Subject: Inspection robot for our gas platforms

Hello,

I lead the robotics group of an offshore gas operator. We need a battery-powered tracked inspection robot for our own trials of unmanned rounds, twelve a year. It has to read gauges, look for hot spots, listen for leaks, measure hydrocarbon gas and map its surroundings, overhead pipework included. We will often change instruments and software, so the electrics must be easy to reach and to test while plugged in.

It works in zone 1 (gas group IIC, T4), in salt spray, at -20 to +50 °C, sealed to IP67. Our walkway rules allow a machine 580 mm wide. The chassis may be 1,200 mm long, and the whole robot may weigh 110 kg. It must take 25-degree ramps and 150 mm door sills, drive at 1.5 m/s on the flat and work for three hours on a charge.

Many gauges sit behind pipes or face away from the walkway. We need a camera view 1.3 m above the floor, and from several sides. The camera end must hold another 5 kg at full reach, and the deck another 25 kg of instruments.

The parking bay has an adjustable charger for 24 V batteries, good for 10 A, and dry instrument air. Please keep to 24 V on board.

Parts and assembly should stay below EUR 90,000 per robot. A machining job shop will build it. Its largest mill takes 800 x 500 mm, and we can spend EUR 30,000 in all on patterns and moulds.

Regards,
Head of field robotics

**Design reasoning**

**Loads that size the robot**

1. I budget 90 kg, but a first tally of the pieces gives about 98 kg, so I size the drives for that. With 25 kg on deck and 5 kg on the arm, 128 kg climbs the ramp: 128 × 9.81 × sin 25° = 531 N, plus about 57 N of rolling drag.
2. The arm's worst case is level and stretched. With estimated masses, the shoulder needs 9.81 × (9 × 0.30 + 4 × 0.76 + 5 × 1.0 + 5 × 1.1) = 159 N m.

**Keeping gas away from ordinary electrics**

3. The hull is pressurised, not flameproof. The hatch opening is 394 × 276 mm. An explosion at 8 bar would push on it with 87 kN, which asks for a far thicker hatch and walls. At the relief valve's 50 mbar the force is 0.54 kN, so a 4 mm hatch will do for the pressure, at about 11 MPa.
4. Bay air purges the hull for 20 minutes at 3 l/min from each of two outlets: 120 l through a hull of about 22 l. A 0.8 l, 200 bar bottle then makes up leakage. Apart from the flameproof battery and the intrinsically safe loops, only the purge board and the first contactor are live before that, so both are cast in resin.
5. All motors are brushless, because brushes spark. Belts, cleats and road wheels are antistatic.

**Climbing within 580 mm**

6. One belt a side runs round three large wheels, and the front wheel rides on a flipper. Separate flippers with 40 mm belts outside the main ones would make the robot about 630 mm wide. The hull cannot shrink to suit: the two track motors, 162 mm long, already meet within 14 mm at its middle.
7. With the flipper 45° up, the front belt's lowest point stands about 290 mm above the floor, ready for a sill. Two springs per flipper press the front wheel out with 760 N and take up changes in the belt's path.
8. The drive wheel moves the belt 27 × 25.5 = 688 mm a turn. At 170 rpm that is 1.95 m/s.

**Seeing behind pipes**

9. A five-axis arm carries the head. A telescopic mast would reach the height, but could not look round a pipe.
10. Shoulder and elbow motors lie along the upper arm and drive worm sets. Set across the joint, a 140 mm motor would stick out of the 86 mm wide link. Strain-wave gears would cost several times as much, so the price aim settles it. Both joints share one worm size: module 3, 25:1.
11. The upper arm has two 8 mm aluminium side plates, pocketed to 2.5 mm. At 250 N m, the section with the cover screws' holes sees about 20 MPa. Dowels take the worm's thrust of 250 / 0.0375 = 6.7 kN.
12. Two line scanners, one of them tilted, turn together on the rear box at 44 rpm. A fixed one would see only one plane.

| Axis | Needs, N m | Rated / peak | Runs in |
|---|---|---|---|
| Track, each | 32 | 35 / 70 | two 6905 |
| Flippers, pair | to be worked out | 200 / 300 | 6006 each side |
| Turret, 25° tilt | 67 | 85 / 120 | two 32006 |
| Shoulder | 159 | 180 / 250 | 6905, 6004 |
| Elbow | 58 | 65 / 120 | 6905, 6004 |
| Wrist | about 11 | 13 / 24 | 6903, 6001 |
| Pan, load on its axis | about 1 | 4 / 6 | two 6803 |

**Power and cables**

13. The 25.2 V, 36 Ah pack holds 907 Wh, or 302 W for three hours. Electronics take about 95 W. The charging inlet takes 10 A and lies behind two blocking diodes.
14. The pack lies low in the hull. The track, flipper and turret drives sit on a tray above it, and two 12 mm walls lead their heat to the floor.
15. Two contactors in series cut the drive power, each through its own contact of the stop button. Without power, the brakes on tracks, flippers and the first four arm axes close.
16. Conduits run outside the joints in clips, because the solid shoulder and elbow shafts leave no way through. Of the arm's joint shafts, only the wrist's is hollow, for one 7.5 mm trunk.

**Making twelve a year**

- Hull: A356, sand-cast, then milled. Milling its 683 × 366 × 164 mm envelope from solid would start with a 110 kg block. It fits the 800 mm mill.
- Arm links, turret housing, wrist box, head frame, flipper beams and blocks: 6061, milled. Outer ones are anodised against salt.
- Drive wheels, idler wheels, idler hubs, cartridges and turret flange: 6061, turned and milled. Axles: stainless 316, turned.
- Highly loaded shafts and star hubs: tempered 420 stainless, turned; bearing journals are ground. It resists salt less well than 316, but 316 is too soft here.
- Gears and worms: 42CrMo4, hobbed or threaded, then hardened. The scanner's light pair is brass.
- Sheet covers, hatch, tray and gaskets: laser-cut. The stainless guard is also bent and welded.
- Cleat bars (1,008 a year): glass-filled polyamide, injection-moulded, with moulded rubber treads. These two moulds and the hull's pattern are the main use of the tooling money.
- Track lugs: laser-cut acetal. Road wheels: turned acetal.
- Scanner hood and potting shell: printed in PA12 powder.
- Bought: gear motors, bronze worm wheels, belts, bearings, seals, battery, drives, computer, cameras, scanners, gas detector and glands.

**Assembly and service**

1. Build the inner frame with flipper and turret drives. Lower it into the hull, dowel it and add the cross tube that joins the flippers.
2. Fit cameras, windows, side plates, cartridges, road wheels and middle wheels.
3. Build each belt on the bench round its loose drive wheel, and put the front wheel inside. Hang the track on the hull, then push the star hub through the drive wheel onto its shaft.
4. Add flippers and rollers, then battery, tray and turret.
5. Mount brackets, air bottle, hatch with rear box, and guard.
6. Mesh each worm and wheel on the bench. Slide the links on with one cover off, so the worm can be turned until the hexagons meet. Add wrist and head.
7. Lay conduits, with hatch and covers open to plug in their leads. Close up, purge, and prove the interlock and stop circuit.

For service, once the guard and the air bottle's hose are off, the hatch lifts 200 mm with every lead plugged in. Long screwed covers open the arm.

**Check against the brief**

- Width 580 mm: met, 568 mm over the flipper levers, arm in line.
- Chassis length 1,200 mm: met, 1,077 mm with flippers level and tensioners fully out.
- Mass 110 kg: met by estimate, about 98 kg; to be weighed.
- 25° ramp: not shown. The rated 640 N exceeds the 588 N by only 9%, on estimated mass and drag. Both must be measured; if the pull falls short, the track motors need a ratio above 26:1, for which the speed leaves room. Grip and balance to be tested.
- 150 mm sill: the geometry allows it; crossing to be tested.
- 1.5 m/s: met, 1.95 m/s.
- Three hours: to be tested. The bottle's 0.8 × 200 = 160 l allow 0.9 l/min of leakage, to be measured too.
- Camera view at 1.3 m: met, head's middle at 1.43 m with the arm straight up.
- Views from several sides, instruments and mapping: provided by the five axes, head sensors, gas detector and turning scanners; coverage to be tested.
- 5 kg at full reach: met only on level ground and with the load at the head's middle. Missed with it hung on the head's face: when the pan axis lies level, 5.7 N m for the load and about 1 N m for the head exceed the 6 N m peak. With the load's own centre, say, 50 mm in front of the face, it is 5 × 9.81 × (0.117 + 0.05) + 1 = 9.2 N m, so the pan needs a gear motor rated for 12 N m, with a brake so that a power cut can't let the load swing down either. The wrist box may have to grow for it, and wrist and elbow must be worked out again for this load. Stretched sideways with no deck load, the arm uses 159 of 103 × 9.81 × 0.272 = 275 N m, nearly six tenths of the tipping margin, so it must be folded in on ramps. Stretched over the nose, it needs the flippers level; whether lowered ones can hold up nose and arm is to be worked out and tested. The controller must enforce both rules from the inertial unit and the joint encoders, the flippers' one read behind their slip clutch; its limit angles are to be worked out with and without the deck load.
- 25 kg on deck: included in track sizing. Level flippers press down with 200 / 0.401 = 499 N at rated torque; the load on the front wheels must be worked out from the centre of mass, then the flippers' lift and the deck are to be load-tested.
- Zone 1 IIC T4, IP67, salt and -20 to +50 °C: to be tested and certified.
- 24 V on board: met for battery, motors and drives; cameras, scanners, lamps, microphone, inertial unit and head switch run on 12 V made from it. I ask the buyer whether this 12 V rail may stay; otherwise 24 V types must be found.
- 10 A charging and bay air: provided for by the charging socket and the purge valve. Instrument air can't fill the 200 bar bottle, so I ask the buyer for a high-pressure filling point or filled bottles.
- Access while plugged in: reach is provided by the 200 mm service loops, but only with the guard and the air hose off. Live tests are missed: with the hatch up, the purge interlock cuts the power, and there is no bypass. The purge board needs one more intrinsically safe loop, led out of its resin to a socket. A bypass plug there must keep the hatch from closing while it is in, and is for gas-free places only; this must go through certification.
- Mill size and tooling: the hull fits; tooling not costed, to be priced against the EUR 30,000 before release.
- EUR 90,000: not costed; parts and assembly must be priced by then too. Worm joints, one shared joint size and few moulds serve it.

Weak spots I accept:

- The controller holds back peak track pull in reverse while the flippers are raised.
- It limits the arm to 12° of forward lean while its corner is over the deck's conduit loop.
- Some of the worm blocks' blind dowel holes may need fitting by hand.
- The guard, hatch and long covers are too large to tumble and are deburred by hand.

The model that follows has none of the changes asked for above yet. I hold back its release until the pan drive and the bypass are in and the questions of 12 V, bottle filling and cost are settled; the controller's rules for tipping, track pull and arm lean must work before the first robot drives.

design.py (build123d, millimetres) builds the pieces and their assembly, and ends with product, the parts list, where each made piece names the folder of its shop programs. Its other words: bodies: what moves as one, the first standing still; joins: how the copies of a body hold; joints: a tree, each at 0 in the pose drawn; stops: copies that meet at the end of a range; couples: gears, screws, belts and cables; springs: their two ends; cables: drawn only; order: each copy with the way it comes from, and how far; show: about six seconds of the product at work; carries: the load of its use; yearly: how many are made in a year; spec: the ratings, loads, sizes and flows of such a product; drives: what moves each axis; tools: tool points with their payload; tolerances: datums, sizes and fits that matter, by piece. Part 1 of 6:

FILE: design.py
"""Tracked inspection robot for explosive atmospheres: two shape-changing tracks, a five-axis arm with a camera head, and a spinning pair of laser scanners."""

import math
from functools import cache
from typing import NamedTuple

from build123d import *


UP, DOWN, FORE, AFT, LEFT, RIGHT = (0, 0, 1), (0, 0, -1), (-1, 0, 0), (1, 0, 0), (0, -1, 0), (0, 1, 0)
SIDES = {"left": -1, "right": 1}
FIT = 0.04  # comes off a shaft that slides into its bore
PRESS = 0.01  # a ball bearing is this tight on its journal (k5) and in a steel seat
SEAT_PRESS = 0.02  # and in aluminium (M7), which grows away from it by as much at 60 C
CONE_PRESS, CUP_PRESS, CONE_PLAY = 0.025, 0.07, 0.02  # the same for a taper roller bearing, and the play of the cone that is slid up to set it
LEAD_IN = 0.5
PITCH = {3: 0.5, 4: 0.7, 5: 0.8, 6: 1, 8: 1.25, 12: 1.75}  # ISO 261 coarse
CLEAR = {3: 3.4, 4: 4.5, 5: 5.5, 6: 6.6, 8: 9}  # ISO 273 medium
SHEET, GASKET_T, SQUEEZED = 2, 1, 0.8  # a cover, and its gasket free and in place
COVER = SHEET + SQUEEZED
BONDED_SEALS, SEAL_T = {4: (4.5, 7), 5: (5.7, 9), 6: (6.7, 11)}, 1  # thread: bore, outside
CONDUIT, AIR_TUBE, BARB = 15.8, 6, (4.2, 8)  # corrugated, NW 12; tube 6 x 4, and the nipple that it is pushed on
TRUNK, FORE_TRUNK = 10, 7.5  # loose cores in a braid
BARRIER_TRUNK, BARRIER_TUBE = Pos(0, -3.3), Pos(0, 5.2)  # where they pass the barrier gland
GLAND, GLAND_HOLE, GLAND_BORE = 20, 20.2, 12  # M20 x 1.5, EN 62444
BEARINGS = {"6001": (12, 28, 8), "6002": (15, 32, 9), "6004": (20, 42, 12), "6006": (30, 55, 13), "6201": (12, 32, 10), "6803": (17, 26, 5), "6903": (17, 30, 7),
            "6905": (25, 42, 9), "7003": (17, 35, 10), "71900": (10, 22, 6), "32006": (30, 55, 17)}  # bore, outside, width
END_PLAY = 0.3  # keeps a cap or pilot from loading a pair of bearings through their balls


def polar(radius, degrees):
    return radius * math.cos(math.radians(degrees)), radius * math.sin(math.radians(degrees))


def spaced(first, last, count):
    return [first + (last - first) * k / (count - 1) for k in range(count)]


def seat(x, y, z, way=UP):
    """A place whose own z points that way."""
    return Plane((x, y, z), x_dir=RIGHT if abs(way[0]) > 0.5 else AFT, z_dir=way).location


def ring(circle, count, z, start=0, way=UP):
    return [seat(*polar(circle / 2, start + 360 * k / count), z, way) for k in range(count)]


class Screws(NamedTuple):
    """Like screws: each bears at one of the seats and passes through grip before its thread bites; if sealed, a bonded seal lies under its head.
    All are stainless, A4-80, and go in with medium thread locker, as do the nuts and the screws that close the shafts; a countersunk head in an outer wall is bedded in it, and so is tight."""
    kind: str
    d: int
    length: float
    grip: float
    seats: list
    sealed: bool = False

    def on(self, *frames):
        return self._replace(seats=[frame * place for frame in frames for place in self.seats])


def cover_screws(seats, grip=COVER):
    return Screws("Button", 3, 6, grip, seats)


class Motor(NamedTuple):
    """A bought gear motor, its face at z = 0 and its output toward +z; key is the width and length of the key on a shaft that plugs into a socket."""
    title: str
    d: float
    length: float
    pilot: tuple
    shaft: tuple
    screws: Screws
    grams: int
    key: tuple = ()


class Gear(NamedTuple):
    module: float
    teeth: int

    @property
    def radius(self):
        return self.module * self.teeth / 2

    @property
    def tip(self):
        return 2 * (self.radius + self.module)

    @property
    def backlash(self):
        return 0.08 * self.module


class Module(NamedTuple):
    """A bought electric unit on a mounting flange."""
    title: str
    size: tuple
    grams: int

    @property
    def screws(self):
        length, width, _ = self.size
        rows = (-width / 2 + 6, width / 2 - 6) if width > 50 else (0,)
        return Screws("Button", 3, 6, 3, [seat(s * (length / 2 - 4), y, 3) for s in (-1, 1) for y in rows])


class Circlip(NamedTuple):
    """DIN 471, 1 thick, in a groove 1.1 wide."""
    groove: float
    lug: float  # across the ring
    back: float  # the ring's width opposite its gap


# ---------------------------------------------------------------- pose

FLIPPER_DOWN, SHOULDER_BACK, ELBOW_BENT, WRIST_BENT, HEAD_TURNED = 21, 28.5, -103.5, 53, 20

# ---------------------------------------------------------------- hull: x runs aft from the rear axle


class Level(NamedTuple):
    """The hull's outline at one height. nose is its x at each of the stations, and at last where it meets the flank."""
    z: float
    nose: tuple
    tail: float
    half: float
    tail_r: float


NOSE_STATIONS = (0, 0.2, 0.38, 0.56, 0.72, 0.87, 1)  # across the hull, as shares of its half width
HULL_BELOW = [Level(0, (-600, -600, -599, -596, -585, -569, -495), 83, 181, 35),
              Level(-9, (-596.5, -596.5, -595.5, -592, -582, -565.5, -493), 82.3, 180.6, 35),
              Level(-21, (-586, -586, -585, -582, -574, -557, -486), 81, 180, 35),
              Level(-36, (-567, -567, -566, -563, -555, -537, -470), 77, 178, 35),
              Level(-47, (-546, -546, -545, -541, -532, -513, -451), 67, 173, 30),
              Level(-52, (-528, -528, -526, -521, -510, -490, -433), 52, 164, 24)]
HULL_CHIN = [HULL_BELOW[0],  # the top of the lip under the window
             Level(6, (-597.5, -597.5, -596.5, -593.5, -584, -568.5, -494.5), 82.7, 180.8, 35),
             Level(11, (-589, -589, -588.5, -587, -582.5, -568, -494), 82.4, 180.6, 35)]
HULL_FACE = [HULL_CHIN[-1],
             Level(30, (-587, -587, -586.5, -585, -581, -567, -493), 80.4, 180, 35),
             Level(48, (-584.5, -584, -583.5, -582.5, -579, -565.5, -491), 76.2, 179.4, 35)]
HULL_ABOVE = [HULL_FACE[-1],  # a hump carries the turret, and the shoulders fall away beside it
              Level(62, (-581, -580, -577, -576.5, -574, -559.5, -484), 71.2, 178.7, 35),
              Level(76, (-576.5, -573.5, -565.5, -563.5, -562, -548, -476), 64, 177.8, 35),
              Level(89, (-570, -566, -551, -544, -540, -526, -461), 55, 176, 33),
              Level(103, (-561, -556, -537, -523, -511, -490, -432), 43, 170, 30),
              Level(112, (-553, -546, -527, -514, -497, -465, -400), 29, 160, 24)]
HULL_WALL, DECK_WALL = 5, 12
KEEL, DECK = HULL_BELOW[-1].z, HULL_ABOVE[-1].z
FLANK, BOSS_IN, FLOOR = 183, 165, -38
OPENING_X, OPENING_HALF, OPENING_R = (-400, -6), 138, 20
HATCH_X, HATCH_HALF, HATCH_T = (-474, 28), 157, 4
CORD, CORD_OUT, CORD_GROOVE = 3, 5, (3.8, 2.3)  # the hatch's seal, its distance from the opening, and its groove
HATCH_TOP = DECK + HATCH_T
TURRET_X, TURRET_HOLE = -485, 96
WINDOWS = [Plane((-583, 0, 33), x_dir=LEFT, z_dir=(-polar(1, 6)[0], 0, polar(1, 6)[1])).location, Plane((75, 0, 27), x_dir=RIGHT, z_dir=(polar(1, 10)[0], 0, polar(1, 10)[1])).location]
WINDOW_TOP, WINDOW_BOTTOM, WINDOW_HIGH, WINDOW_T, PANE_T = 188, 158, 42, 7, 3
WINDOW_OPENING, WINDOW_GAP = (140, 28), 0.8
BROW_WIDE, BROW_FOOT, BROW_HIGH = 4.5, (11, -9), WINDOW_T + 0.5  # the rim round the front window: its width on top, its width and level where it lies in the wall, and its height
CAMERA_EAR, CAMERA_EAR_Y, CAMERA_EAR_Z, CAMERA_BOSS = (164, 10), 4, (-3.5, -0.5), (19, 14)  # over both ears, and their width; the bosses' width and depth
CAMERA_SCREWS = Screws("Sunk", 3, 8, CAMERA_EAR_Z[1] - CAMERA_EAR_Z[0], [seat(s * 77, CAMERA_EAR_Y, CAMERA_EAR_Z[1]) for s in (-1, 1)])
DECK_CAPS, DECK_CAP_D = [seat(-496, s * 86, DECK) for s in (-1, 1)], 28
EYES, EYE_SEAT, EYE_THREAD = [seat(77, s * 146, 34, AFT) for s in (-1, 1)], 20, 11
HATCH_SCREWS = Screws("Button", 4, 10, HATCH_T, [seat(x, y, HATCH_TOP) for x, y in (
    *((x, s * 150) for x in spaced(-385, -175, 5) for s in (-1, 1)), *((x, 150) for x in (-120, -65, -10)), *((22, y) for y in (-145, *spaced(0, 145, 4))),
    *((x, s * y) for x, y in ((-413, 36), (-430, 66), (-460, 84), (-434, 124)) for s in (-1, 1)))])  # the rear row leaves out the places under the box's fittings, where no driver reaches
STOP_AT, ANTENNA_AT, FILL_AT, REGULATOR_AT = (-302, 114), (-204, -105), (-240, -62), (-28, 112)
RELIEF_AT = (-30, 72)  # the hull's own relief valve, beside the regulator
DECK_GLANDS, DECK_CLIP = [(-238, -122), (-189, -42)], Pos(-356, 0, HATCH_TOP) * Rot(0, 0, 60)
RAIL_AT, RAIL_SIZE, RAIL_WALL = (-208, 58), (16, 120, 10), 3

# ---------------------------------------------------------------- running gear: z runs outward from the robot's middle

GAUGE, TRACK_WIDTH, BELT_T = 232, 80, 5
RIB_HIGH, RIB_ROOT, RIB_TIP, RIB_WIDE, RIB_R = 9, 17.5, 11, 21, 2  # the belt's teeth, between the lugs
WHEEL_R, WHEEL_WIDE, WEB_T, RIM_T, SPOKES, SPROCKET_TEETH = 98, 20, 10, 6, 10, 27
SPROCKET_R, SPROCKET_T, TOOTH_HIGH, TOOTH_ROOT, TOOTH_TIP, TOOTH_R = 102, 12, 4.5, 8.5, 7, 1.5
RIB_GROOVE = SPROCKET_T + 1  # along the middle of the belt's teeth: the drive wheel's rim runs in it, and the other wheels beside it
BELT_R = WHEEL_R + RIB_HIGH + BELT_T / 2
CLEATS, CLEAT_LONG, CLEAT_HIGH = 42, 30, 14
LUG_HIGH, LUG_T, LUG_BASE, LUG_TIP, LUG_TENON, LUG_SCREW_AT = 28, 8, (11, 36), (13, 21), (24, 33), 17
CLEAT_FLOOR, CLEAT_SKIN, CLEAT_RECESS, TRACK_HOLE, LUG_PILOT = 6, 2.5, 1.5, 3.7, (2.6, 14)
BAR_WALL, BAR_BOSS, BAR_SPIGOT, BAR_POCKET, BAR_DRAFT, GLUE_LINE = 2.5, 12, 7, 7, 1.5, 0.05  # the cleat's rigid core
LUG_SCREWS = Screws("Tapping", 3.5, 16, BELT_T, [seat(BELT_T / 2, 0, s * LUG_SCREW_AT, AFT) for s in (-1, 1)])
CLEAT_SCREWS = Screws("Tapping", 3.5, 22, BELT_T + CLEAT_FLOOR, [place * Pos(0, 0, CLEAT_FLOOR) for place in LUG_SCREWS.seats])
MID_AT, PIVOT_AT, FLIPPER_LONG = (-462, 10), (-325, 10), 401  # so placed, the belt's path stays within 6.5 over and 9.5 under this one through the flipper's range
FRONT_AT = (PIVOT_AT[0] - polar(FLIPPER_LONG, FLIPPER_DOWN)[0], PIVOT_AT[1] - polar(FLIPPER_LONG, FLIPPER_DOWN)[1])
LOOP_MIDDLE, TRACK_RAISED = (-450, -38), 3  # where a wheel passes through the track, 28 clear of the lugs; the degrees about the rear axle that lift them off the middle wheel
ROAD_R, ROAD_AT = 38, [(-153 - 84 * k, -60) for k in range(3)]
PLATE_OUT, MOTOR_FACE = FLANK + 8, 169
FLANGE_OUT = PLATE_OUT + 8
DRIVE_SPIGOT, DRIVE_FLANGE, DRIVE_NOSE, FLIPPER_SPIGOT, FLIPPER_FLANGE, FLIPPER_NOSE, MID_FLANGE, MID_PILOT = 70, 98, 217, 52, 68, 62, 58, (20, 4)
FLIPPER_SHIM = (45, 54.9, 1)  # DIN 988, chosen in steps of 0.1 so that the shaft's cross hole meets the tube's
HUB_D, HUB_T, HUB_BARREL, CAP_T = 82, 8, 42, 3
HUB_IN, HUB_OUT = GAUGE - WEB_T / 2 - HUB_T, GAUGE + WEB_T / 2 + HUB_T
STAR_IN, STAR_OUT, STAR_SLEEVE, HUB_WASHER = DRIVE_NOSE + 2, HUB_OUT, 34, (13, 30, 6)
STAR_T, STAR_CIRCLE, STAR_LOBE, STAR_CORE = STAR_OUT - GAUGE - SPROCKET_T / 2, 56, 17, 23
BEAM_IN, BEAM_FLOOR, BEAM_OUT, BEAM_LONG, BEAM_DEEP = 258, 274, 280, 302, 84
LEVER_T, LEVER_D, LEVER_LONG, LEVER_WIDE, SPLINE_D, SPLINE_TEETH = 10, 80, 128, 26, 57, 24
BLOCK_IN, BLOCK_LONG, BLOCK_WIDE, BLOCKS_AT = 250, 46, 74, (154, BEAM_LONG - 46)
ROD_D, ROD_Y, ROD_Z, ROD_SUNK, ROD_BUSH = 12, 24, 260, 12, (14, 25)
SPRING_D, SPRING_WIRE, SPRING_COILS, SPRING_FITTED, SPRING_FREE = 18.5, 3, 12, 53, 77  # the pair presses with 760 N, and with 600 N at 70 degrees up; the belt pulls with 320 N rated and 640 N at peak, which the controller withholds in reverse while the flippers are raised
SPRING_SPACER, SPRING_SPACERS = (13, 20, 2), 11  # a stack of washers sets the preload
CARRIER_AT, CARRIER_LONG, CARRIER_STEP = BEAM_LONG + SPRING_FITTED + SPRING_SPACERS * SPRING_SPACER[2], 36, (10, 1.5)
SLIDE, GIVE = 16, 4  # the carrier's travel outward and inward
ROD_FROM = BLOCKS_AT[0] - SLIDE
ROLLER_AT, BRACKET_T, BRACKET_END = (268, 72), BLOCK_IN - HUB_OUT, (6, 11)  # the bracket's corners and its tip, beyond the roller's axle; the lugs pass at 19
TUBE_D, TUBE_BORE, TUBE_HALF, PIN_AT, PIN_D = 42, 28, 136, 121, 10
DRIVE_BOLTS = Screws("Cap", 6, 25, FLANGE_OUT - FLANK, ring(84, 4, FLANGE_OUT, 45))
FLIPPER_BOLTS = Screws("Cap", 6, 25, FLANGE_OUT - FLANK, [seat(a * 26, b * 26, FLANGE_OUT) for a in (-1, 1) for b in (-1, 1)])
MID_BOLTS = Screws("Cap", 6, 16, PLATE_OUT - FLANK, ring(44, 4, PLATE_OUT, 45))
STAR_SCREWS = Screws("Cap", 5, 16, STAR_T, ring(STAR_CIRCLE, 5, STAR_OUT))
HUB_SCREWS = Screws("Sunk", 5, 25, HUB_T + WEB_T, ring(56, 5, HUB_OUT))
IDLER_SCREW = Screws("Button", 6, 16, CAP_T, [seat(0, 0, HUB_OUT + CAP_T)])
ROAD_SCREW = Screws("Button", 5, 12, 5, [seat(0, 0, GAUGE + WHEEL_WIDE / 2)])
ROAD_BOLT = Screws("Cap", 6, 16, CAP_T + 1, [seat(0, 0, FLANK - CAP_T, DOWN)])
ROLLER_SCREW = Screws("Button", 5, 12, BRACKET_T, [seat(0, 0, BLOCK_IN)])
AXLE_SCREW = Screws("Sunk", 6, 16, 8, [seat(0, 0, BLOCK_IN + 20)])
LEVER_SCREWS = Screws("Button", 4, 20, BEAM_FLOOR - BEAM_IN, [seat(*polar(35.5, a), BEAM_IN, DOWN) for a in (-120, 0, 120)])
BLOCK_SCREWS = Screws("Sunk", 5, 16, BEAM_OUT - BEAM_FLOOR, [seat(x, s * 13, BEAM_OUT) for x in (22, 38) for s in (-1, 1)])
BRACKET_SCREWS = Screws("Button", 5, 12, BRACKET_T, [seat(ROLLER_AT[0] - BLOCKS_AT[1], s * 13, HUB_OUT, DOWN) for s in (-1, 1)])
ROD_SCREWS = Screws("Button", 5, 35, CARRIER_LONG - ROD_SUNK, [seat(CARRIER_AT + CARRIER_LONG, s * ROD_Y, ROD_Z, AFT) for s in (-1, 1)])
ROD_STOP = Screws("Button", 5, 12, 1.2, [seat(0, 0, -1.2, DOWN)])
ROD_BUMP = ROD_FROM - ROD_STOP.grip - 0.55 * ROD_STOP.d - GIVE
STOP_BOLT = Screws("Hex", 8, 40, 31, [seat(CARRIER_AT - 31, 0, ROD_Z, FORE)])  # the rib in the beam, not this bolt, ends the carrier's travel
COLLAR_LONG, COLLAR_GROOVE = 20, (33, 7)  # the set screw's tip lies in the shaft's groove
COLLAR_SCREW = Screws("Set", 6, 8, 0, [seat(0, COLLAR_GROOVE[0] / 2 + 8, BEAM_IN - COLLAR_LONG / 2, RIGHT)])

# ---------------------------------------------------------------- drives and electrics in the hull

TRACK_MOTOR = Motor("brushless planetary gear motor 68 mm, 24 V 600 W, 26:1, 35 N m, keyed hollow output, encoder, spring brake", 68, 162, (42 - FIT, 7 - END_PLAY), (16, 6.5),
                    Screws("Cap", 4, 40, FLANGE_OUT + SEAL_T - MOTOR_FACE, ring(57, 4, FLANGE_OUT + SEAL_T - MOTOR_FACE), True), 2100)
TRACK_SOCKET = 36
FLIPPER_MOTOR = Motor("brushless planetary gear motor 81 mm, 24 V 200 W, 308:1, 110 N m, slip clutch, absolute encoder, spring brake", 81, 185, (50, 5), (20, 58), Screws("Cap", 6, 20, 10, ring(65, 4, 10, 45)), 3900)
TURRET_MOTOR = Motor("brushless flat planetary gear motor 52 mm, 24 V 90 W, 319:1, 30 N m, 45 N m peak, encoder, spring brake, long shaft hardened and ground", 52, 87, (32, 3), (12, 48), Screws("Sunk", 4, 12, 6, ring(42, 4, 6, 45)), 950)
TURRET_SOCKET = -52  # on the motor's side, above the frame plate
FLIPPER_GEAR, FLIPPER_PINION, TURRET_GEAR, TURRET_PINION = Gear(2.5, 36), Gear(2.5, 18), Gear(1.5, 60), Gear(1.5, 20)
PINION_RISE, PINION_KEYWAY = 10, 6.07  # the keyway is 6 D10
PINION_AT = tuple(a + b for a, b in zip(PIVOT_AT, polar(FLIPPER_GEAR.radius + FLIPPER_PINION.radius, PINION_RISE)))
MOTOR_CHEEK, CHEEK_T, OUTER_CHEEK, OUTER_CHEEK_T, GEAR_Y = 70, 10, 116, 14, (88, 112)
FRAME_X, FRAME_HALF, FRAME_T = (-458, -216), 134, 10
FRAME_TOP = FLOOR + FRAME_T
STAND, STAND_T, TURRET_MOTOR_X = 43, 6, TURRET_GEAR.radius + TURRET_PINION.radius
STAND_PILLARS, TRAY_PILLARS, PILLAR_D = [(TURRET_X + x, s * 36) for x, s in ((38, -1), (38, 1), (82, -1), (82, 1))], [(-380, -100), (-380, 62)], 14
NEEDLE_BEARING_BORE = 12  # shaft diameter, inside the needles
NEEDLE_BEARING_OD = 18  # outside diameter, once pressed in
NEEDLE_BEARING_L = 12  # width
NEEDLE_BEARING_NEEDLE = 2  # needle diameter
NEEDLE_BEARING_N = 17  # needles
NEEDLE_BEARING_WALL = 1.0  # cup wall
NEEDLE_PRESS = 0.03  # its seat is R7
BRIDGE_WIDE, BRIDGE_HALF, BRIDGE_SPAN, BRIDGE_Z, BRIDGE_DOWEL = 25, 44, 20, (78, 91), 6  # the turret's gear comes down past its side
TRAY, TRAY_T, TRAY_X, TRAY_Y, TRAY_HOLE = 66, 3, (-392, -40), (-132, 132), (-258, -117)
WALL_X, WALL_Y, WALL_T, WALL_EAR, WALL_BOSSES = (-174, -82), 124, 12, 18, spaced(-184, -72, 5)  # two walls carry the tray, and lead the drives' heat past the battery into the hull's floor
WALLS = [Pos(0, s * WALL_Y, 0) for s in (-1, 1)]
BATTERY_X, BATTERY_HALF, BATTERY_TOP = (-213, -43), 115, TRAY - 3
BATTERY_SOCKETS = (-208, -184), (60, 112)
FRAME_SCREWS = Screws("Button", 5, 16, FRAME_T, [seat(x, y, FRAME_TOP) for x, y in (*((x, s * y) for x, y in ((-385, 118), (-315, 125), (-224, 125)) for s in (-1, 1)), (-311, 66), (-224, 92))])  # the last two hold the motor's cheek down
FRAME_DOWEL, FRAME_DOWEL_SUNK = (10, 16), 7
FRAME_DOWELS = [seat(x, y, FLOOR) for x, y in ((-388, 92), (-272, -124))]  # they place both pinions and the turret's encoder, and take the flipper's tooth force
BATTERY_SCREWS = Screws("Cap", 5, 12, 5, [seat(x, s * WALL_Y, FLOOR + 5) for x in (-204, -52) for s in (-1, 1)])
WALL_SCREWS = Screws("Cap", 5, 12, 5, [seat(x, 0, FLOOR + 5) for x in (WALL_BOSSES[0], WALL_BOSSES[-1])])
WALL_TOPS = spaced(WALL_X[0] + 14, WALL_X[1] - 14, 3)
MOTOR_CHEEK_SCREWS = Screws("Sunk", 6, 20, FRAME_T, [seat(PINION_AT[0] + x, MOTOR_CHEEK + CHEEK_T / 2, FLOOR, DOWN) for x in (-34, 34)])
OUTER_CHEEK_SCREWS = Screws("Sunk", 6, 20, FRAME_T, [seat(PINION_AT[0] + x, OUTER_CHEEK + OUTER_CHEEK_T / 2, FLOOR, DOWN) for x in (-16, 16)])
PILLAR_FEET = Screws("Sunk", 5, 20, FRAME_T, [seat(x, y, FLOOR, DOWN) for x, y in STAND_PILLARS + TRAY_PILLARS])
STAND_SCREWS = Screws("Sunk", 5, 16, STAND_T, [seat(x, y, STAND + STAND_T) for x, y in STAND_PILLARS])
BRIDGE_SCREWS = Screws("Cap", 5, 16, STAND_T, [seat(TURRET_X + TURRET_MOTOR_X, s * 38, STAND, DOWN) for s in (-1, 1)])
BRIDGE_DOWELS = [seat(TURRET_X + TURRET_MOTOR_X, s * 28, STAND + STAND_T, DOWN) for s in (-1, 1)]  # they line the bearing up with the motor's pilot, and take the tooth force
TRAY_SCREWS = Screws("Button", 5, 12, TRAY_T, [seat(x, y, TRAY + TRAY_T) for x, y in (*TRAY_PILLARS, *((x, s * WALL_Y) for x in WALL_TOPS for s in (-1, 1)))])
MODULES = {"Power drive": Module("brushless servo drive 24 V, 30 A, 60 A peak, CAN, brake output", (100, 62, 24), 260), "Joint drive": Module("brushless servo drive 24 V, 8 A, 16 A peak, CAN, brake output", (48, 36, 14), 45),
           "Contactor": Module("encapsulated DC contactor 125 A, Ex mb, coil 24 V 3 W, auxiliary contacts 1 NO and 1 NC", (60, 36, 30), 190), "Inertial unit": Module("inertial measuring unit, CAN, 12 V", (46, 30, 14), 30),
           "Pressure switch": Module("differential pressure switch, two contacts at 5 mbar and one at 40 mbar", (50, 32, 22), 50), "Computer": Module("fanless navigation computer 24 V 25 W, CAN, three Ethernet ports, relay output", (96, 96, 52), 620),
           "Radio": Module("radio router with four-port Ethernet switch 24 V 6 W", (84, 44, 24), 150), "Fuse block": Module("blade fuse block, two buses: 25 A, 20 A, 10 A and 1 A; 5 A and 2 A", (72, 32, 18), 70),
           "Terminal block": Module("distribution block with keyed plugs for 24 V 40 A, 12 V, CAN, Ethernet and Ex i loops", (72, 32, 20), 60), "Head switch": Module("five-port Ethernet switch with 12 V outlets, 12 V 1 W", (64, 40, 16), 45),
           "Plus block": Module("power distribution block 160 A, keyed plugs, three outlets with MIDI fuses 40 A, 40 A and 50 A", (58, 38, 22), 110), "Minus block": Module("power distribution block 160 A, keyed plugs, five ways", (58, 20, 20), 70),
           "Arm fuse block": Module("distribution block with keyed plugs and mini blade fuses, 24 V: 15 A, 7.5 A and 5 A; 12 V: 2 A; CAN and Ethernet", (64, 22, 24), 45),
           "Outlet monitor": Module("purge outlet monitor, Ex i: valve 20 mbar, flow contact 3 l/min, pressure contact 5 mbar, 4 mm nipple", (44, 30, 18), 35)}
OUTLET_NIPPLE = Pos(-7, -5, MODULES["Outlet monitor"].size[2])
ON_TRAY = [(name, Pos(x, y, TRAY + TRAY_T) * Rot(0, 0, 90 * (name == "Minus block"))) for name, x, y in (
    ("Power drive", -105, -85), ("Power drive", -105, 85), ("Power drive", -105, 0), ("Contactor", -247, 80), ("Contactor", -247, 40), ("Joint drive", -354, 112), ("Inertial unit", -300, 12), ("Pressure switch", -355, 12),
    ("Fuse block", -208, 0), ("Terminal block", -225, -42), ("Radio", -204, -92), ("Plus block", -186, 38), ("Minus block", -169, 88))]
BOARD_T, BOARD_LIFT = 1.6, 6


class Board(NamedTuple):
    """A circuit board on the tray, and the places of its plugs or soldered leads."""
    at: tuple
    size: tuple
    plugs: dict

    @property
    def holes(self):
        return [(a * (self.size[0] / 2 - 5), b * (self.size[1] / 2 - 5)) for a in (-1, 1) for b in (-1, 1)]

    @property
    def place(self):
        return Pos(*self.at, TRAY + TRAY_T + BOARD_LIFT)

    @property
    def screws(self):
        return Screws("Button", 3, 12, BOARD_LIFT + BOARD_T, [self.place * seat(x, y, BOARD_T) for x, y in self.holes])


SAFETY = Board((-312, -66), (100, 80), {"supply": (27, 33), "stop button": (0, 33), "hold": (-26, 33), "reset": (-43, 18), "first coil": (43, 22), "second coil": (43, 4), "12 V": (43, -18)})
PURGE = Board((-331, 62), (80, 50), {"battery": (34, 6), "steady rail": (34, -6), "pressure switch": (-14, -19), "outlets": (-24, -12), "main switch": (-34, 0)})
POWER_CORES, LOOP_CORES = (1, 5.4, 1.4, 2.7), (0.1, 3.6, 0.4, 1)  # of its soldered leads: mm2, pitch, conductor, insulation
SHELL_GAP, SHELL_WALL, SHELL_HIGH, SHELL_EAR, RESIN_TOP, LEAD_D = 1.5, 2, 28, (9, 12), 27, 5  # the resin stands over 3 above the relays, IEC 60079-18
SHELL_SCREWS = Screws("Button", 3, 6, 3, [seat(s * (PURGE.size[0] / 2 + SHELL_GAP + SHELL_WALL + 5), -s * 18, 3) for s in (-1, 1)])
SHELL = Pos(*PURGE.at, TRAY + TRAY_T)
ENCODER_D, ENCODER_HOLES, WASHER_T, MAGNET = 36, [(-13, 0), (13, 0)], 0.5, (6, 3)
ENCODER_SCREWS = Screws("Button", 3, 6, BOARD_T + WASHER_T, [seat(x, y, BOARD_T + WASHER_T) for x, y in ENCODER_HOLES])
MAGNET_HEAD, MAGNET_NOSE, MAGNET_GAP = 4.5, 2, 2.4
ENCODER_BACK = MAGNET_HEAD + MAGNET_NOSE + MAGNET_GAP + BOARD_T + WASHER_T

# ---------------------------------------------------------------- turret

SHOULDER_Z, NECK_D, NECK_TOP, BASE_T, HOUSING_R, HOUSING_HALF = 208, 52, 158, 8, 45, 34
NECK_GROOVE = (50.8, 146, 147)  # diameter, from, to
TURRET_FLANGE, TURRET_BOSS, TURRET_BEARINGS, TURRET_GEAR_Z = (128, 6), (64, 130), (80, 104), 60
SLOPE = Plane((0, -HOUSING_HALF, 186), x_dir=AFT, z_dir=(0, -polar(1, 28)[0], polar(1, 28)[1]))
ARCH_R, ARCH_AT = 40, 29
TURRET_BOLTS = Screws("Button", 5, 12, TURRET_FLANGE[1], ring(114, 6, DECK + TURRET_FLANGE[1]))
NECK_SCREWS = Screws("Sunk", 6, 20, BASE_T, ring(36, 4, NECK_TOP + BASE_T, 45))
BASE_SCREWS = Screws("Cap", 5, 20, BASE_T, [seat(a * 38, b * 27, NECK_TOP, DOWN) for a in (-1, 1) for b in (-1, 1)])
ARCH_SCREWS = cover_screws([*(seat(polar(34, a)[0], ARCH_AT + polar(34, a)[1], SHEET) for a in spaced(0, 180, 7)), *(seat(x, 8, SHEET) for x in spaced(-34, 34, 5))], SHEET)
LINK_GAP = 24  # between the upper arm and its neighbours: the conduit passes there in its clip
SHOULDER_CLIP = seat(-35, HOUSING_HALF, 164, RIGHT) * Rot(0, 0, 90)  # it keeps the conduit over the loop that lies on the deck
SPACER_D, SPACER_T, SPACER_FLOOR = 76, LINK_GAP - 2, 6

# ---------------------------------------------------------------- arm: z runs along a link, y along its joints from the link's middle


class WormJoint(NamedTuple):
    """One size of worm-driven joint, about the wheel's centre; the motor lies toward +z."""
    module: float
    teeth: int
    worm_d: float
    thread_half: float
    face: float
    wheel_bore: float
    wheel_key: tuple  # width, length
    hub: float
    hexagon: float
    dowel: float
    worm_bearing: str
    end_at: float
    block_at: float
    worm_end: float
    motor_at: float
    socket: tuple  # for the motor's shaft: bore, depth, and the width of the slot for its key
    left_bearing: str
    right_bearing: str
    seal: tuple
    left_boss: float
    right_boss: float
    half: float

    @property
    def radius(self):
        return self.module * self.teeth / 2

    @property
    def rim(self):
        """The wheel's largest radius, on each side of its throat."""
        return round(self.radius + 1.27 * self.module, 1)

    @property
    def centre(self):
        return self.radius + self.worm_d / 2

    @property
    def lead(self):
        return round(math.pi * self.module, 3)

    @property
    def backlash(self):
        """All of it comes off the worm's thread."""
        return 0.05 * self.module

    @property
    def between(self):
        """The inner faces of the two bearings."""
        return -self.half + self.left_boss, self.half - self.right_boss


RIM, WEB = 8, 2.5
UPPER_LONG, UPPER_HALF, UPPER_FRONT, UPPER_REAR, UPPER_END = 546, 43, -93, 42, 45
FORE_LONG, FORE_HALF, FORE_DEEP, FORE_END = 420, 32.5, 38, 43
UPPER_Y, FORE_Y = HOUSING_HALF + LINK_GAP + UPPER_HALF, HOUSING_HALF - FORE_HALF
BIG = WormJoint(3, 25, 38, 22, 28, 38, (8, 24), 30, 21, 6, "7003", 30, UPPER_END, 94, 100, (10, 24, 3), "6905", "6004", (25, 35, 4), 14, 14, UPPER_HALF)
SMALL = WormJoint(1.25, 26, 15, 10, 12, 20, (3, 10), 19.5, 13, 5, "71900", 27, 27, 52, 64, (6, 14, 2), "6903", "6001", (17, 25, 4), 14, 23, FORE_HALF)
WHEEL_PRESS, WHEEL_ROOM = 0.04, 1  # a worm wheel on its hub, and the gap round its rim
PILOT_DEEP, PILOT_PLAY = 3, 0.6  # the hub's collar stands in the mouth of the right bearing's seat, and keeps the wheel centred until the shaft is in
DOWEL_LONG, DOWEL_PROUD = 12, 4
BIG_MOTOR_SCREWS = Screws("Cap", 4, 20, 12, ring(35, 4, 12, 45))
SHOULDER_MOTOR = Motor("brushless planetary gear motor 42 mm, 24 V 200 W, 53:1, 16 N m, encoder, spring brake", 42, 140, (26, 2), (10, 28), BIG_MOTOR_SCREWS, 1000, (3, 18))
ELBOW_MOTOR = Motor("brushless planetary gear motor 42 mm, 24 V 100 W, 33:1, 6 N m, encoder, spring brake", 42, 140, (26, 2), (10, 28), BIG_MOTOR_SCREWS, 880, (3, 18))
WRIST_MOTOR = Motor("brushless planetary gear motor 28 mm, 24 V 30 W, 16:1, 1.2 N m, multi-turn absolute encoder, spring brake", 28, 104, (14, 2), (6, 24), Screws("Cap", 3, 16, 10, ring(21, 4, 10, 45)), 300, (2, 10))
UPPER_ENDS = [Location(), Pos(0, 0, UPPER_LONG) * Rot(180, 0, 0)]
WRIST_END = Pos(0, 0, FORE_LONG) * Rot(180, 0, 0)
BLOCK_T, RIB_T, STEP_T, FORE_RIB = 14, 12, 6, 60
CABLE_WAY, CABLE_SLOT_SIZE, RIB_NOTCH = (-26, 19), (14, 24), (11, 40)  # cables and purge air pass the bearing blocks and the rib


def side_screws(d, half, spots):
    return Screws("Sunk", d, 16, RIM, [seat(x, s * half, z, (0, s, 0)) for x, z in spots for s in (-1, 1)])


def side_dowels(half, z, xs, sides=(-1, 1)):
    """Where a block of a worm drive meets the side plates. The dowels line its seat up with the others, and take the worm's thrust."""
    return [seat(x, s * (half - RIM), z, (0, s, 0)) for x in xs for s in sides]


DOWELS = {"Arm end": side_dowels(UPPER_HALF, -37.5, (-66, -48)), "Arm bearing block": side_dowels(UPPER_HALF, 52, (-62, -40)), "Arm motor mount": side_dowels(UPPER_HALF, 94, (-82, -36)),
          "Forearm tip": side_dowels(FORE_HALF, -36, (-10, 10)), "Wrist bearing block": side_dowels(FORE_HALF, 32, (-12, -3)), "Wrist motor mount": side_dowels(FORE_HALF, 59, (-31, -9), [1])}
ARM_BLOCKS, WRIST_BLOCKS = ("Arm bearing block", "Arm motor mount", "Arm end"), ("Wrist bearing block", "Wrist motor mount", "Forearm tip")
END_SCREWS = side_screws(5, UPPER_HALF, [(-79, -37.5), (-35, -37.5)])
INNER_SCREWS = side_screws(5, UPPER_HALF, [(-74, 52), (-14, 52)])
STEP_SCREWS = side_screws(3, UPPER_HALF, [(6, 41), (28, 41)])
MOUNT_SCREWS = side_screws(5, UPPER_HALF, [(-72, 94), (-53, 94)])
RIB_SCREWS = side_screws(4, UPPER_HALF, [(-75, UPPER_LONG / 2), (-13, UPPER_LONG / 2)])
UPPER_ROW = spaced(-37, UPPER_LONG + 37, 24)
UPPER_EDGE = UPPER_HALF - RIM / 2
FRONT_SCREWS = cover_screws([seat(UPPER_FRONT - COVER, y, z, FORE) for y, z in (*((s * UPPER_EDGE, z) for z in UPPER_ROW for s in (-1, 1)), *((s * 13, z) for z in (-41, UPPER_LONG + 41) for s in (-1, 1)))])
BACK_SCREWS = cover_screws([seat(COVER, y, z, AFT) for y, z in (*((s * UPPER_EDGE, z) for z in UPPER_ROW[4:-4] for s in (-1, 1)), *((y, z) for z in (54, UPPER_LONG - 54) for y in spaced(-UPPER_EDGE, UPPER_EDGE, 4)))])
KNUCKLE_SCREWS = cover_screws([seat(UPPER_REAR + COVER, y, z, AFT) for y, z in (*((s * UPPER_EDGE, z) for z in spaced(-39, 39, 4) for s in (-1, 1)), *((s * 13, z) for z in (-41.5, 41.5) for s in (-1, 1)))])
KNUCKLE_GLANDS = [seat(UPPER_REAR + COVER, s * 21.5, -23.5, AFT) for s in (-1, 1)]
BACK_GLAND, FRONT_PLUG = seat(COVER, 0, 218, AFT), seat(UPPER_FRONT - COVER, 14, 431, FORE)
RIB_DRIVES = [Pos(-62, 0, UPPER_LONG / 2) * turn * Pos(0, 5, RIB_T / 2) for turn in (Rot(0, 0, 0), Rot(180, 0, 0))]
ARM_FUSES = Pos(-24, 0, (UPPER_LONG + RIB_T) / 2) * Rot(0, 0, -90)
FORE_DRIVE = Pos(-12, 5, FORE_RIB + RIB_T / 2)
DOME_FLANGE, DOME_D, DOME_HIGH = (71, 3), 54, 16
DOME_SCREWS = Screws("Sunk", 3, 8, SQUEEZED + DOME_FLANGE[1], ring(63, 4, SQUEEZED + DOME_FLANGE[1], 45))
JOINT_FLANGE, JOINT_PILOT, JOINT_CIRCLE, JOINT_DOWEL, ELBOW_BOSS = (64, 7), 16, 46, (8, 24), (60, 19)
JOINT_SCREWS = Screws("Sunk", 6, 25, SPACER_FLOOR + JOINT_FLANGE[1], ring(JOINT_CIRCLE, 4, SPACER_FLOOR + JOINT_FLANGE[1], 45))
JOINT_DOWELS = ring(JOINT_CIRCLE, 2, JOINT_SCREWS.grip)  # they carry the joint's torque
CLAMP_AT, CLAMP_BAR, DETECTOR_X = 354, (16, 112, 6), 66
PAD_Z, PAD_T = (281, 468), 1  # rubber on the upper arm's left side, where the conduit rubs
PAD_CLIP, END_BUMPER_T = seat(-20, -UPPER_HALF - PAD_T, 420, LEFT) * Rot(0, 0, 106), 3
CLIP_SIDE, CLIP_BASE, CLIP_CENTRE = 24, 2.5, 11
CLAMP_BOLTS = Screws("Cap", 6, 120, 2 * (COVER + CLAMP_BAR[2]) - UPPER_FRONT, [seat(COVER + CLAMP_BAR[2], s * 48, CLAMP_AT, AFT) for s in (-1, 1)])
DETECTOR_SCREWS = Screws("Sunk", 4, 12, CLAMP_BAR[2], [seat(0, s * 14, 0, DOWN) for s in (-1, 1)])
FORE_END_SCREWS = side_screws(4, FORE_HALF, [(s * 24, -FORE_END + 7) for s in (-1, 1)])
FORE_RIB_SCREWS = side_screws(4, FORE_HALF, [(s * 23, FORE_RIB) for s in (-1, 1)])
WRIST_BLOCK_SCREWS = side_screws(4, FORE_HALF, [(-22, 32), (24, 32)])
WRIST_MOUNT_SCREWS = side_screws(3, FORE_HALF, [(-22, 59), (4, 59)])
FORE_EDGE = FORE_HALF - RIM / 2
FORE_SCREWS = cover_screws([seat(FORE_DEEP + COVER, y, z, AFT) for y, z in (*((s * FORE_EDGE, z) for z in spaced(-FORE_END + 5, FORE_LONG + FORE_END - 5, 20) for s in (-1, 1)), *((s * 10, z) for z in (-FORE_END + 4, FORE_LONG + FORE_END - 4) for s in (-1, 1)))])
FORE_FACES = [Location(), Rot(0, 0, 180)]
FORE_GLAND = seat(FORE_DEEP + COVER, -8, -12, AFT)
ELBOW_CAP, ELBOW_CAP_T, ELBOW_HOLE = 70, 3, 46
ELBOW_CAP_SCREWS = Screws("Sunk", 3, 8, SQUEEZED + ELBOW_CAP_T, ring(57, 6, SQUEEZED + ELBOW_CAP_T, 15))
SLEEVE, ENCODER_LEAD = (2.7, 3.4, BIG.right_boss), Pos(0, 24)
CLIP_T, CLIP_GROOVE, WRIST_CLIP, SPINDLE_CLIP = 1, 1.1, Circlip(11.5, 3.3, 1.8), Circlip(15.2, 3.7, 2.2)
WRIST_BORE, WRIST_SLOT, SLOT_TURN, LID_SIZE = 8.5, (12, 50, RIM + 0.5), -18, (68, 92)  # the cable's way through the wrist
LID_CHANNEL, LID_WALL = 11, 2.5  # its depth gives the trunk room for its bend into the shaft
LID_SCREWS = cover_screws([seat(x, y, COVER) for x, y in (*((s * 29, y) for y in spaced(-41, 41, 5) for s in (-1, 1)), *((a * 10, b * 41) for a in (-1, 1) for b in (-1, 1)))])

# ---------------------------------------------------------------- wrist box, spindles and head

WRIST_Y, WRIST_HALF, WRIST_X, WRIST_Z, WRIST_WALL, WRIST_ROOF, WRIST_THICK_WALL = -76.5, 37.5, (-29, 73), (-156, 20), 7, 9, 11
WRIST_FLANGE, WRIST_PILOT, PAN_X, SHELF_Z, SHELF_T = (42, 6), 12, 44, -62, 8
WRIST_BOLTS = Screws("Sunk", 4, 12, WRIST_FLANGE[1], ring(30, 6, WRIST_FLANGE[1]))
WRIST_SCREWS = cover_screws([seat(y, z, COVER) for y, z in (*((s * (WRIST_HALF - 3.5), z) for z in spaced(-78, 78, 7) for s in (-1, 1)), *((y, s * 84.5) for y in (-26, 0, 26) for s in (-1, 1)))])
WRIST_FACES = [seat(WRIST_X[0], 0, sum(WRIST_Z) / 2, FORE), seat(WRIST_X[1], 0, sum(WRIST_Z) / 2, AFT)]
WRIST_GLAND = seat(12, -2, COVER)
SHELF_SCREWS = Screws("Sunk", 4, 16, WRIST_WALL, [seat(x, -WRIST_HALF, SHELF_Z + SHELF_T / 2, LEFT) for x in (46, 59)])
ROOF_SCREWS = Screws("Sunk", 3, 6, 1.86, [seat(a * 15, b * 27, WRIST_Z[1]) for a in (-1, 1) for b in (-1, 1)])  # they close blind threads for an accessory
PAN_MOTOR = Motor("brushless servo gear motor 32 mm with driver, CAN, 24 V 15 W, planetary 200:1, 4.5 N m, absolute encoder", 32, 78, (16, 2), (8, 24), Screws("Sunk", 3, 12, SHELF_T, ring(25, 4, SHELF_T, 45)), 270, (3, 12))
SPINDLE_D, SPINDLE_FLANGE, SPINDLE_TOP, SPINDLE_FOOT, SPINDLE_SHOULDER, SPINDLE_SEAL = 32, (50, 3), 11, -24, 6, -4
SPINDLE_SCREWS = Screws("Sunk", 3, 8, SPINDLE_FLANGE[1], ring(42, 4, SPINDLE_FLANGE[1], 45))
SPINDLE_HUB, HUB_BORE, HUB_FLAT = (43, 5, 28, 16), 16, 7  # flange, its thickness, boss, height
HUB_SET_SCREW = Screws("Set", 5, 6, 0, [seat(-HUB_FLAT - 6, 0, 10.5, FORE)])
PAN_END, PAN_SOCKET, HEAD_GAP = -73, (PAN_MOTOR.shaft[0], 17, PAN_MOTOR.key[0]), 42
RING_AT, RING_GROOVE = SPINDLE_FOOT - 6, (15.6, 4.2)  # the set screw's tip lies in the shaft's groove
RING_SET_SCREW = Screws("Set", 4, 5, 0, [seat(RING_GROOVE[0] / 2 + 5, 0, RING_AT, AFT)])
HUB_END = 3  # the shaft stands so far out of its hub, for the circlip
HEAD_X, HEAD_Y, HEAD_HIGH, HEAD_WALL, HEAD_FRONT = (-43, 79), (-117, 37), 142, 7, 12
HEAD_HUB_SCREWS = Screws("Sunk", 3, 12, HEAD_WALL, ring(36, 4, 0, 45, DOWN))
HEAD_FACES = [seat(HEAD_X[0], sum(HEAD_Y) / 2, HEAD_HIGH / 2, FORE), seat(HEAD_X[1], sum(HEAD_Y) / 2, HEAD_HIGH / 2, AFT)]
HEAD_SCREWS = cover_screws([seat(y, z, COVER) for y, z in (*((y, s * (HEAD_HIGH / 2 - 3.5)) for y in spaced(-58, 58, 6) for s in (-1, 1)), *((s * 73, z) for z in spaced(-52, 52, 5) for s in (-1, 1)))])
HEAD_GLAND = seat(56, -62, 0, DOWN)
HEAD_SWITCH, HEAD_MONITOR = (seat(sum(HEAD_X) / 2, HEAD_Y[1] - HEAD_WALL, z, LEFT) for z in (88, 44))
FACE_SIZE, FACE_T, FACE_HOLE, BUMPER_T = (106, 130), 3, (98, 104), 6

FACE = seat(sum(HEAD_X) / 2, HEAD_Y[0] + FACE_T, HEAD_HIGH / 2, LEFT)
FACE_SCREWS = Screws("Sunk", 3, 8, FACE_T, [seat(x, s * 57, FACE_T) for x in spaced(-46, 46, 4) for s in (-1, 1)])
HEAD_OUTLET = Screws("Button", 6, 12, FACE_T, [seat(-32, -57, FACE_T)])  # the thread of the purge outlet
SENSORS = {"Zoom camera": ((-26, 26), 44, 38, 84), "Thermal camera": ((-26, -23), 42, 34, 50), "Wide camera": ((12, -26), 30, 24, 36)}  # centre, body, window, depth
SLOTS = {"Microphone": ((16, 21), 9, 30), "Lamp": ((39, -2), 12, 76)}  # centre, width, height
BEZEL_SIDE, BEZEL_T, BEZEL_RING, BEZEL_HIGH, BEZEL_BORE = 44, 2, 40, 6, 30  # round the thermal camera's window


def sensor_screws(name):
    if name in SENSORS:
        (x, y), body, _, _ = SENSORS[name]
        grip = FACE_T + BEZEL_T * (name == "Thermal camera")
        corners = [(a, b) for a in (-1, 1) for b in (-1, 1) if a == b or name != "Wide camera"]
        return Screws("Sunk", 3, grip + 5, grip, [seat(x + a * (body / 2 - 3), y + b * (body / 2 - 3), grip) for a, b in corners])
    (x, y), _, high = SLOTS[name]
    return Screws("Sunk", 3, 8, FACE_T, [seat(x, y + s * (high / 2 + 6), FACE_T) for s in (-1, 1)])


# ---------------------------------------------------------------- rear box, scanners and guard

BOX_AT, BOX_LONG, BOX_WIDE, BOX_HIGH, BOX_SIDE, BOX_LID = (-72, -98), 166, 124, 195, 8, 12
BOX_SIDE_SCREWS = Screws("Sunk", 4, 16, BOX_SIDE, [seat(a * 72, s * BOX_WIDE / 2, z, (0, s, 0)) for a in (-1, 1) for s in (-1, 1) for z in (BOX_LID / 2, BOX_HIGH - BOX_LID / 2)])
BOX_FACES = [seat(-BOX_LONG / 2, 0, BOX_HIGH / 2, FORE), seat(BOX_LONG / 2, 0, BOX_HIGH / 2, AFT)]
BOX_SCREWS = cover_screws([seat(y, z, COVER) for y, z in (*((y, s * (BOX_HIGH - BOX_LID) / 2) for y in spaced(-49, 49, 4) for s in (-1, 1)), *((s * (BOX_WIDE - BOX_SIDE) / 2, z) for z in spaced(-72, 72, 5) for s in (-1, 1)))])
BOX_FEET = Screws("Button", 5, 12, HATCH_T + SEAL_T, [seat(x, y, -HATCH_T - SEAL_T, DOWN) for x in (-62, 55) for y in (-26, 34)], True)
BOX_GLAND, BOX_VALVE, BOX_SOCKET = seat(-18, 6, COVER), seat(-24, 56, COVER), seat(30, 54, COVER)
IN_BOX = [("Computer", Pos(-28, 0, BOX_LID)), ("Terminal block", Pos(50, 0, BOX_LID) * Rot(0, 0, 90))]
SCANNER_X, SCANNER_GAP, SCANNER_BASE_T, SCANNER_END, SCANNER_BORE = 50, 64, 4, -48, 10
SCANNER_JOURNAL = BEARINGS["6803"][0] - FIT / 2  # it slides into its bearings with retaining compound
SCANNER_GEAR, SCANNER_PINION, SCANNER_TEETH_Z = Gear(0.8, 60), Gear(0.8, 20), (-44, -36)
SCANNER_MOTOR_X, SCANNER_SHELF = -SCANNER_GEAR.radius - SCANNER_PINION.radius, -BOX_LID - 40 - 4
SCANNER_MOTOR = Motor("brushless planetary gear motor 26 mm with driver, CAN, 24 V 8 W, 29:1, encoder", 26, 52, (12, 2), (4, 29), Screws("Sunk", 3, 8, 4, ring(19, 2, 4, 90)), 120)
SCANNER_POSTS = [(-52, 0), (-12, -32), (-12, 32)]
INDEX_AT, INDEX_LONG = polar(17.5, 135), 10  # a magnet in the gear passes the index switch once a turn
INDEX_THREAD = Screws("Hex", 5, INDEX_LONG, 0, [seat(*INDEX_AT, SCANNER_SHELF, DOWN)])
AIR_BORE = 4  # through the slip ring, for the hood's air
POST_SCREWS = Screws("Button", 3, 10, 4, [seat(x, y, SCANNER_SHELF, DOWN) for x, y in SCANNER_POSTS])
SLIP_RING_SCREWS = Screws("Button", 3, 6, 2.5, ring(34, 2, SCANNER_SHELF - 2.5, 90, DOWN))
PINION_SET_SCREW = Screws("Set", 3, 4, 0, [seat(0, 5.5, SCANNER_TEETH_Z[1] + 5, RIGHT)])
HOOD_X, HOOD_HALF, HOOD_EAVE, HOOD_R, HOOD_WALL, HOOD_PAD, HOOD_SLOPE, HOOD_FACE, HOOD_BLEND = (-56, 74), 42, 88, 12, 3, 6, 50, 86, 30
SCANNER_BODY, SCANNER_FLANGE = 56, (74, 3.5)
SCANNERS = [Pos(HOOD_X[0], 0, HOOD_EAVE) * Rot(0, -HOOD_SLOPE, 0) * Pos(HOOD_FACE / 2, 0, 0), seat(28, HOOD_HALF, 54, RIGHT)]
SCANNER_SCREWS = Screws("Tapping", 2.9, 9.5, SCANNER_FLANGE[1] + SQUEEZED, [seat(a * 31, b * 31, SCANNER_FLANGE[1] + SQUEEZED) for a in (-1, 1) for b in (-1, 1)])
HOOD_SCREWS = Screws("Tapping", 2.9, 13, SCANNER_BASE_T, [seat(x, s * (HOOD_HALF - 10), 0, DOWN) for x in (HOOD_X[0] + 10, HOOD_X[1] - 10) for s in (-1, 1)])
HOOD_HUB_SCREWS = Screws("Sunk", 3, 8, SCANNER_BASE_T, HEAD_HUB_SCREWS.seats)
HOOD_PLUG, HOOD_MONITOR = seat(0, -HOOD_HALF, 116, LEFT), Pos(42, 0, SCANNER_BASE_T) * Rot(0, 0, 90)
SCANNER_COLLAR = (25, SPINDLE_TOP + 1, SPINDLE_TOP + 11)  # diameter, from, to: it keeps spray off the seal
GUARD_T, GUARD_END_T, GUARD_BEND, GUARD_HALF, GUARD_HOLE, GUARD_PITCH = 1.5, 2.5, 1.5, 138.5, 15, 24.5
BRACKET_Y, BRACKET_WIDE, BRACKET_TOP, BRACKET_SHELF, STRUT_FOOT = 123, 10, DECK + 10, 81, (104, -36)
GUARD_LINE = [(35, BRACKET_TOP + GUARD_T / 2), (57, BRACKET_TOP + GUARD_T / 2), (57, 179), (102, 179), (135, 190), (168, 185), (194, 165), (208, 135), (201.5, 82)]
GUARD_FLATS = [Plane(((a[0] + b[0]) / 2, 0, (a[1] + b[1]) / 2), x_dir=RIGHT, z_dir=(a[1] - b[1], 0, b[0] - a[0])).location for a, b in zip(GUARD_LINE, GUARD_LINE[1:])]  # y runs back along the line
GUARD_ROWS = [(), (-10, 10), (-10, 10), (0,), (0,), (0,), (0,), (10,)]  # of holes, from the middle of each flat
GUARD_HOLES = [[(GUARD_PITCH * k, v) for k in range(-5, 6) for v in rows] for rows in GUARD_ROWS]
GUARD_TAB, GUARD_TAB_LONG, GUARD_TAB_RISE = 16, 20, 5  # two tabs at each end of the line lie on the brackets: their width, the rear ones' length, and the front wall's height over them
GUARD_CHIN, GUARD_GRID = [(204, 102), (178, 72), (155, 67), (123, 73)], (185, 20)  # the ends' lower edge; their rearmost holes, and the pitch
CRADLE_X, CRADLE_HALF, CRADLE_SIZE, CRADLE_GROOVE, BOTTLE_R = 146, 132, (30, 12), (16, 3), 40
BOTTLE_Z = BRACKET_SHELF + CRADLE_SIZE[1] + math.sqrt(BOTTLE_R ** 2 - (CRADLE_GROOVE[0] / 2) ** 2)
STRUT_TOP, BRACKET_NOSE = ((spot.X, spot.Z) for spot in ((GUARD_FLATS[-1] * Pos(0, v, -GUARD_T / 2)).position for v in (-28, -10)))
STRUT = Plane(((STRUT_TOP[0] + STRUT_FOOT[0]) / 2, 0, (STRUT_TOP[1] + STRUT_FOOT[1]) / 2), x_dir=RIGHT, z_dir=(STRUT_TOP[1] - STRUT_FOOT[1], 0, STRUT_FOOT[0] - STRUT_TOP[0])).location
BRACKET_BOLTS = Screws("Cap", 5, 16, BRACKET_TOP - DECK, [seat(21, 0, BRACKET_TOP), seat(36, 0, KEEL - BRACKET_TOP + DECK, DOWN)])
STRIP_HALF, STRIP_SCREWS = 71, Screws("Sunk", 3, 10, 4, [seat(0, y, 4) for y in (-58, 0, 58)])
CRADLE_SCREWS = Screws("Sunk", 4, 16, CRADLE_SIZE[1] - CRADLE_GROOVE[1], [seat(CRADLE_X, 0, BRACKET_SHELF + CRADLE_SIZE[1] - CRADLE_GROOVE[1])])
GUARD_SCREW_AT = {0: 2, len(GUARD_FLATS) - 1: -17}  # the flats with tabs, and the screws' places on them
GUARD_SCREWS = Screws("Button", 4, 10, GUARD_T, [GUARD_FLATS[k] * Pos(0, v, GUARD_T / 2) for k, v in GUARD_SCREW_AT.items()])
BRACKETS = [Pos(0, s * BRACKET_Y, 0) for s in (-1, 1)]
SCREW_BOSS, DOWEL_BOSS, BOSS_HIGH = (13, 15), (18, 22), 12  # diameters at top and foot: slim, so that they freeze with the floor
FACED_BOSSES = [Pos(place.position.X, place.position.Y, FLOOR) for place in (*FRAME_SCREWS.seats, *BATTERY_SCREWS.seats, *(wall * Pos(x, 0) for wall in WALLS for x in WALL_BOSSES))]  # faced in one set-up with the deck and the turret's bore
FLOOR_BOSSES = FACED_BOSSES + [Pos(place.position.X, place.position.Y, FLOOR) for place in BRACKET_BOLTS.on(*BRACKETS).seats[1::2]]

# ---------------------------------------------------------------- where the links stand

NOSE_UP = math.degrees(math.atan2(-FRONT_AT[1], -FRONT_AT[0]))
HULL = Pos(362, 0, BELT_R + BELT_T / 2 + CLEAT_HIGH) * Rot(0, NOSE_UP, 0)
TURRET = HULL * Pos(TURRET_X, 0, 0)
UPPER = TURRET * Pos(0, UPPER_Y, SHOULDER_Z) * Rot(0, SHOULDER_BACK, 0)
FOREARM = UPPER * Pos(0, FORE_Y - UPPER_Y, UPPER_LONG) * Rot(0, ELBOW_BENT, 0)
WRIST = FOREARM * Pos(0, WRIST_Y - FORE_Y, FORE_LONG) * Rot(0, WRIST_BENT, 0)
PAN = WRIST * Pos(PAN_X, 0, WRIST_Z[1])
HEAD = PAN * Pos(0, 0, HEAD_GAP) * Rot(0, 0, HEAD_TURNED)
BOX = HULL * Pos(*BOX_AT, HATCH_TOP)
SPINNER = BOX * Pos(SCANNER_X, 0, BOX_HIGH)
HOOD = SPINNER * Pos(0, 0, SCANNER_GAP)


def axle(side, centre=(0, 0)):
    """On the hull: z runs outward along the axle through that centre."""
    return seat(centre[0], 0, centre[1], (0, side, 0))


def axles(centre=(0, 0)):
    return [axle(side, centre) for side in SIDES.values()]


# ---------------------------------------------------------------- features


def along_y(y):
    """A sketch plane (x, z) at that y; it extrudes toward -y."""
    return Plane.XZ.offset(-y)


def outline(points, plane=Plane.XZ):
    with BuildSketch(plane) as sketch:
        with BuildLine():
            Polyline(*points, close=True)
        make_face()
    return sketch.sketch


def section(start, outside, inside=None, ease=LEAD_IN):
    """Half a turned section from z = start: each (diameter, z) of outside and inside holds up to that z. Outer corners are chamfered."""
    def stairs(steps):
        return [point for (d, z), before in zip(steps, [start, *(z for _, z in steps)]) for point in (Vector(d / 2, before), Vector(d / 2, z))]

    corners, points = stairs(outside) + stairs(inside or [(0, outside[-1][1])])[::-1], []
    for before, corner, after in zip(corners[-1:] + corners, corners, corners[1:] + corners[:1]):
        a, b = corner - before, after - corner
        size = min(ease, a.length / 3, b.length / 3)
        points += [corner - a.normalized() * size, corner + b.normalized() * size] if a.cross(b).Z > 0 and corner.X > 0 and size > 0.15 else [corner]
    return outline(points)


def span(x, y, radius=0, plane=Plane.XY):
    """A rectangle between two x and two y."""
    with BuildSketch(plane) as sketch:
        with Locations((sum(x) / 2, sum(y) / 2)):
            RectangleRounded(x[1] - x[0], y[1] - y[0], radius) if radius else Rectangle(x[1] - x[0], y[1] - y[0])
    return sketch.sketch


def both(half):
    return -half, half


@cache
def bit(*profile):
    """The room that a round tool leaves, from its (diameter, depth) pairs."""
    points = [(0, -profile[0][1]), *((d / 2, -depth) for d, depth in profile)]
    with BuildPart() as tool:
        revolve(outline(points + [(0, points[-1][1])] * (points[-1][0] > 0)), Axis.Z)
    return tool.part


def cut(tool, places):
    with Locations(*places):
        add(tool, mode=Mode.SUBTRACT)


def hole(places, d, depth):
    cut(bit((d, 0), (d, depth)), places)


def bore(places, d, depth):
    """A seat with a lead-in at its mouth."""
    cut(bit((d + 2 * LEAD_IN, 0), (d, LEAD_IN), (d, depth)), places)


def clearance(*patterns):
    for screws in patterns:
        d, head = CLEAR[round(screws.d)], 2.24 * screws.d  # ISO 10642
        cut(bit((head, 0), (d, (head - d) / 2), (d, screws.grip)) if screws.kind == "Sunk" else bit((d, 0), (d, screws.grip)), screws.seats)


def tapped(*patterns, through=0):
    """Threads for those screws: blind, with the tap's run-out and the drill's point, or so far through."""
    for screws in patterns:
        pitch = PITCH[screws.d]
        core, end = screws.d - pitch, screws.length + 1.5 * pitch
        blind = (screws.d, end), (core, end), (core, end + 2 * pitch), (0, end + 2 * pitch + 0.3 * core)
        cut(bit((screws.d, screws.grip), *(((screws.d, screws.grip + through),) if through else blind)), screws.seats)


def set_screw_hole(screws, past=1.5):
    cut(bit((screws.d, -3), (screws.d, screws.length + past)), screws.seats)


def keyway(d, width, z):
    """DIN 6885 keyway in a hub of that bore, toward +x."""
    extrude(span((0, keyway_top(d, width)), both(width / 2), plane=Plane.XY.offset(z[0])), z[1] - z[0], mode=Mode.SUBTRACT)
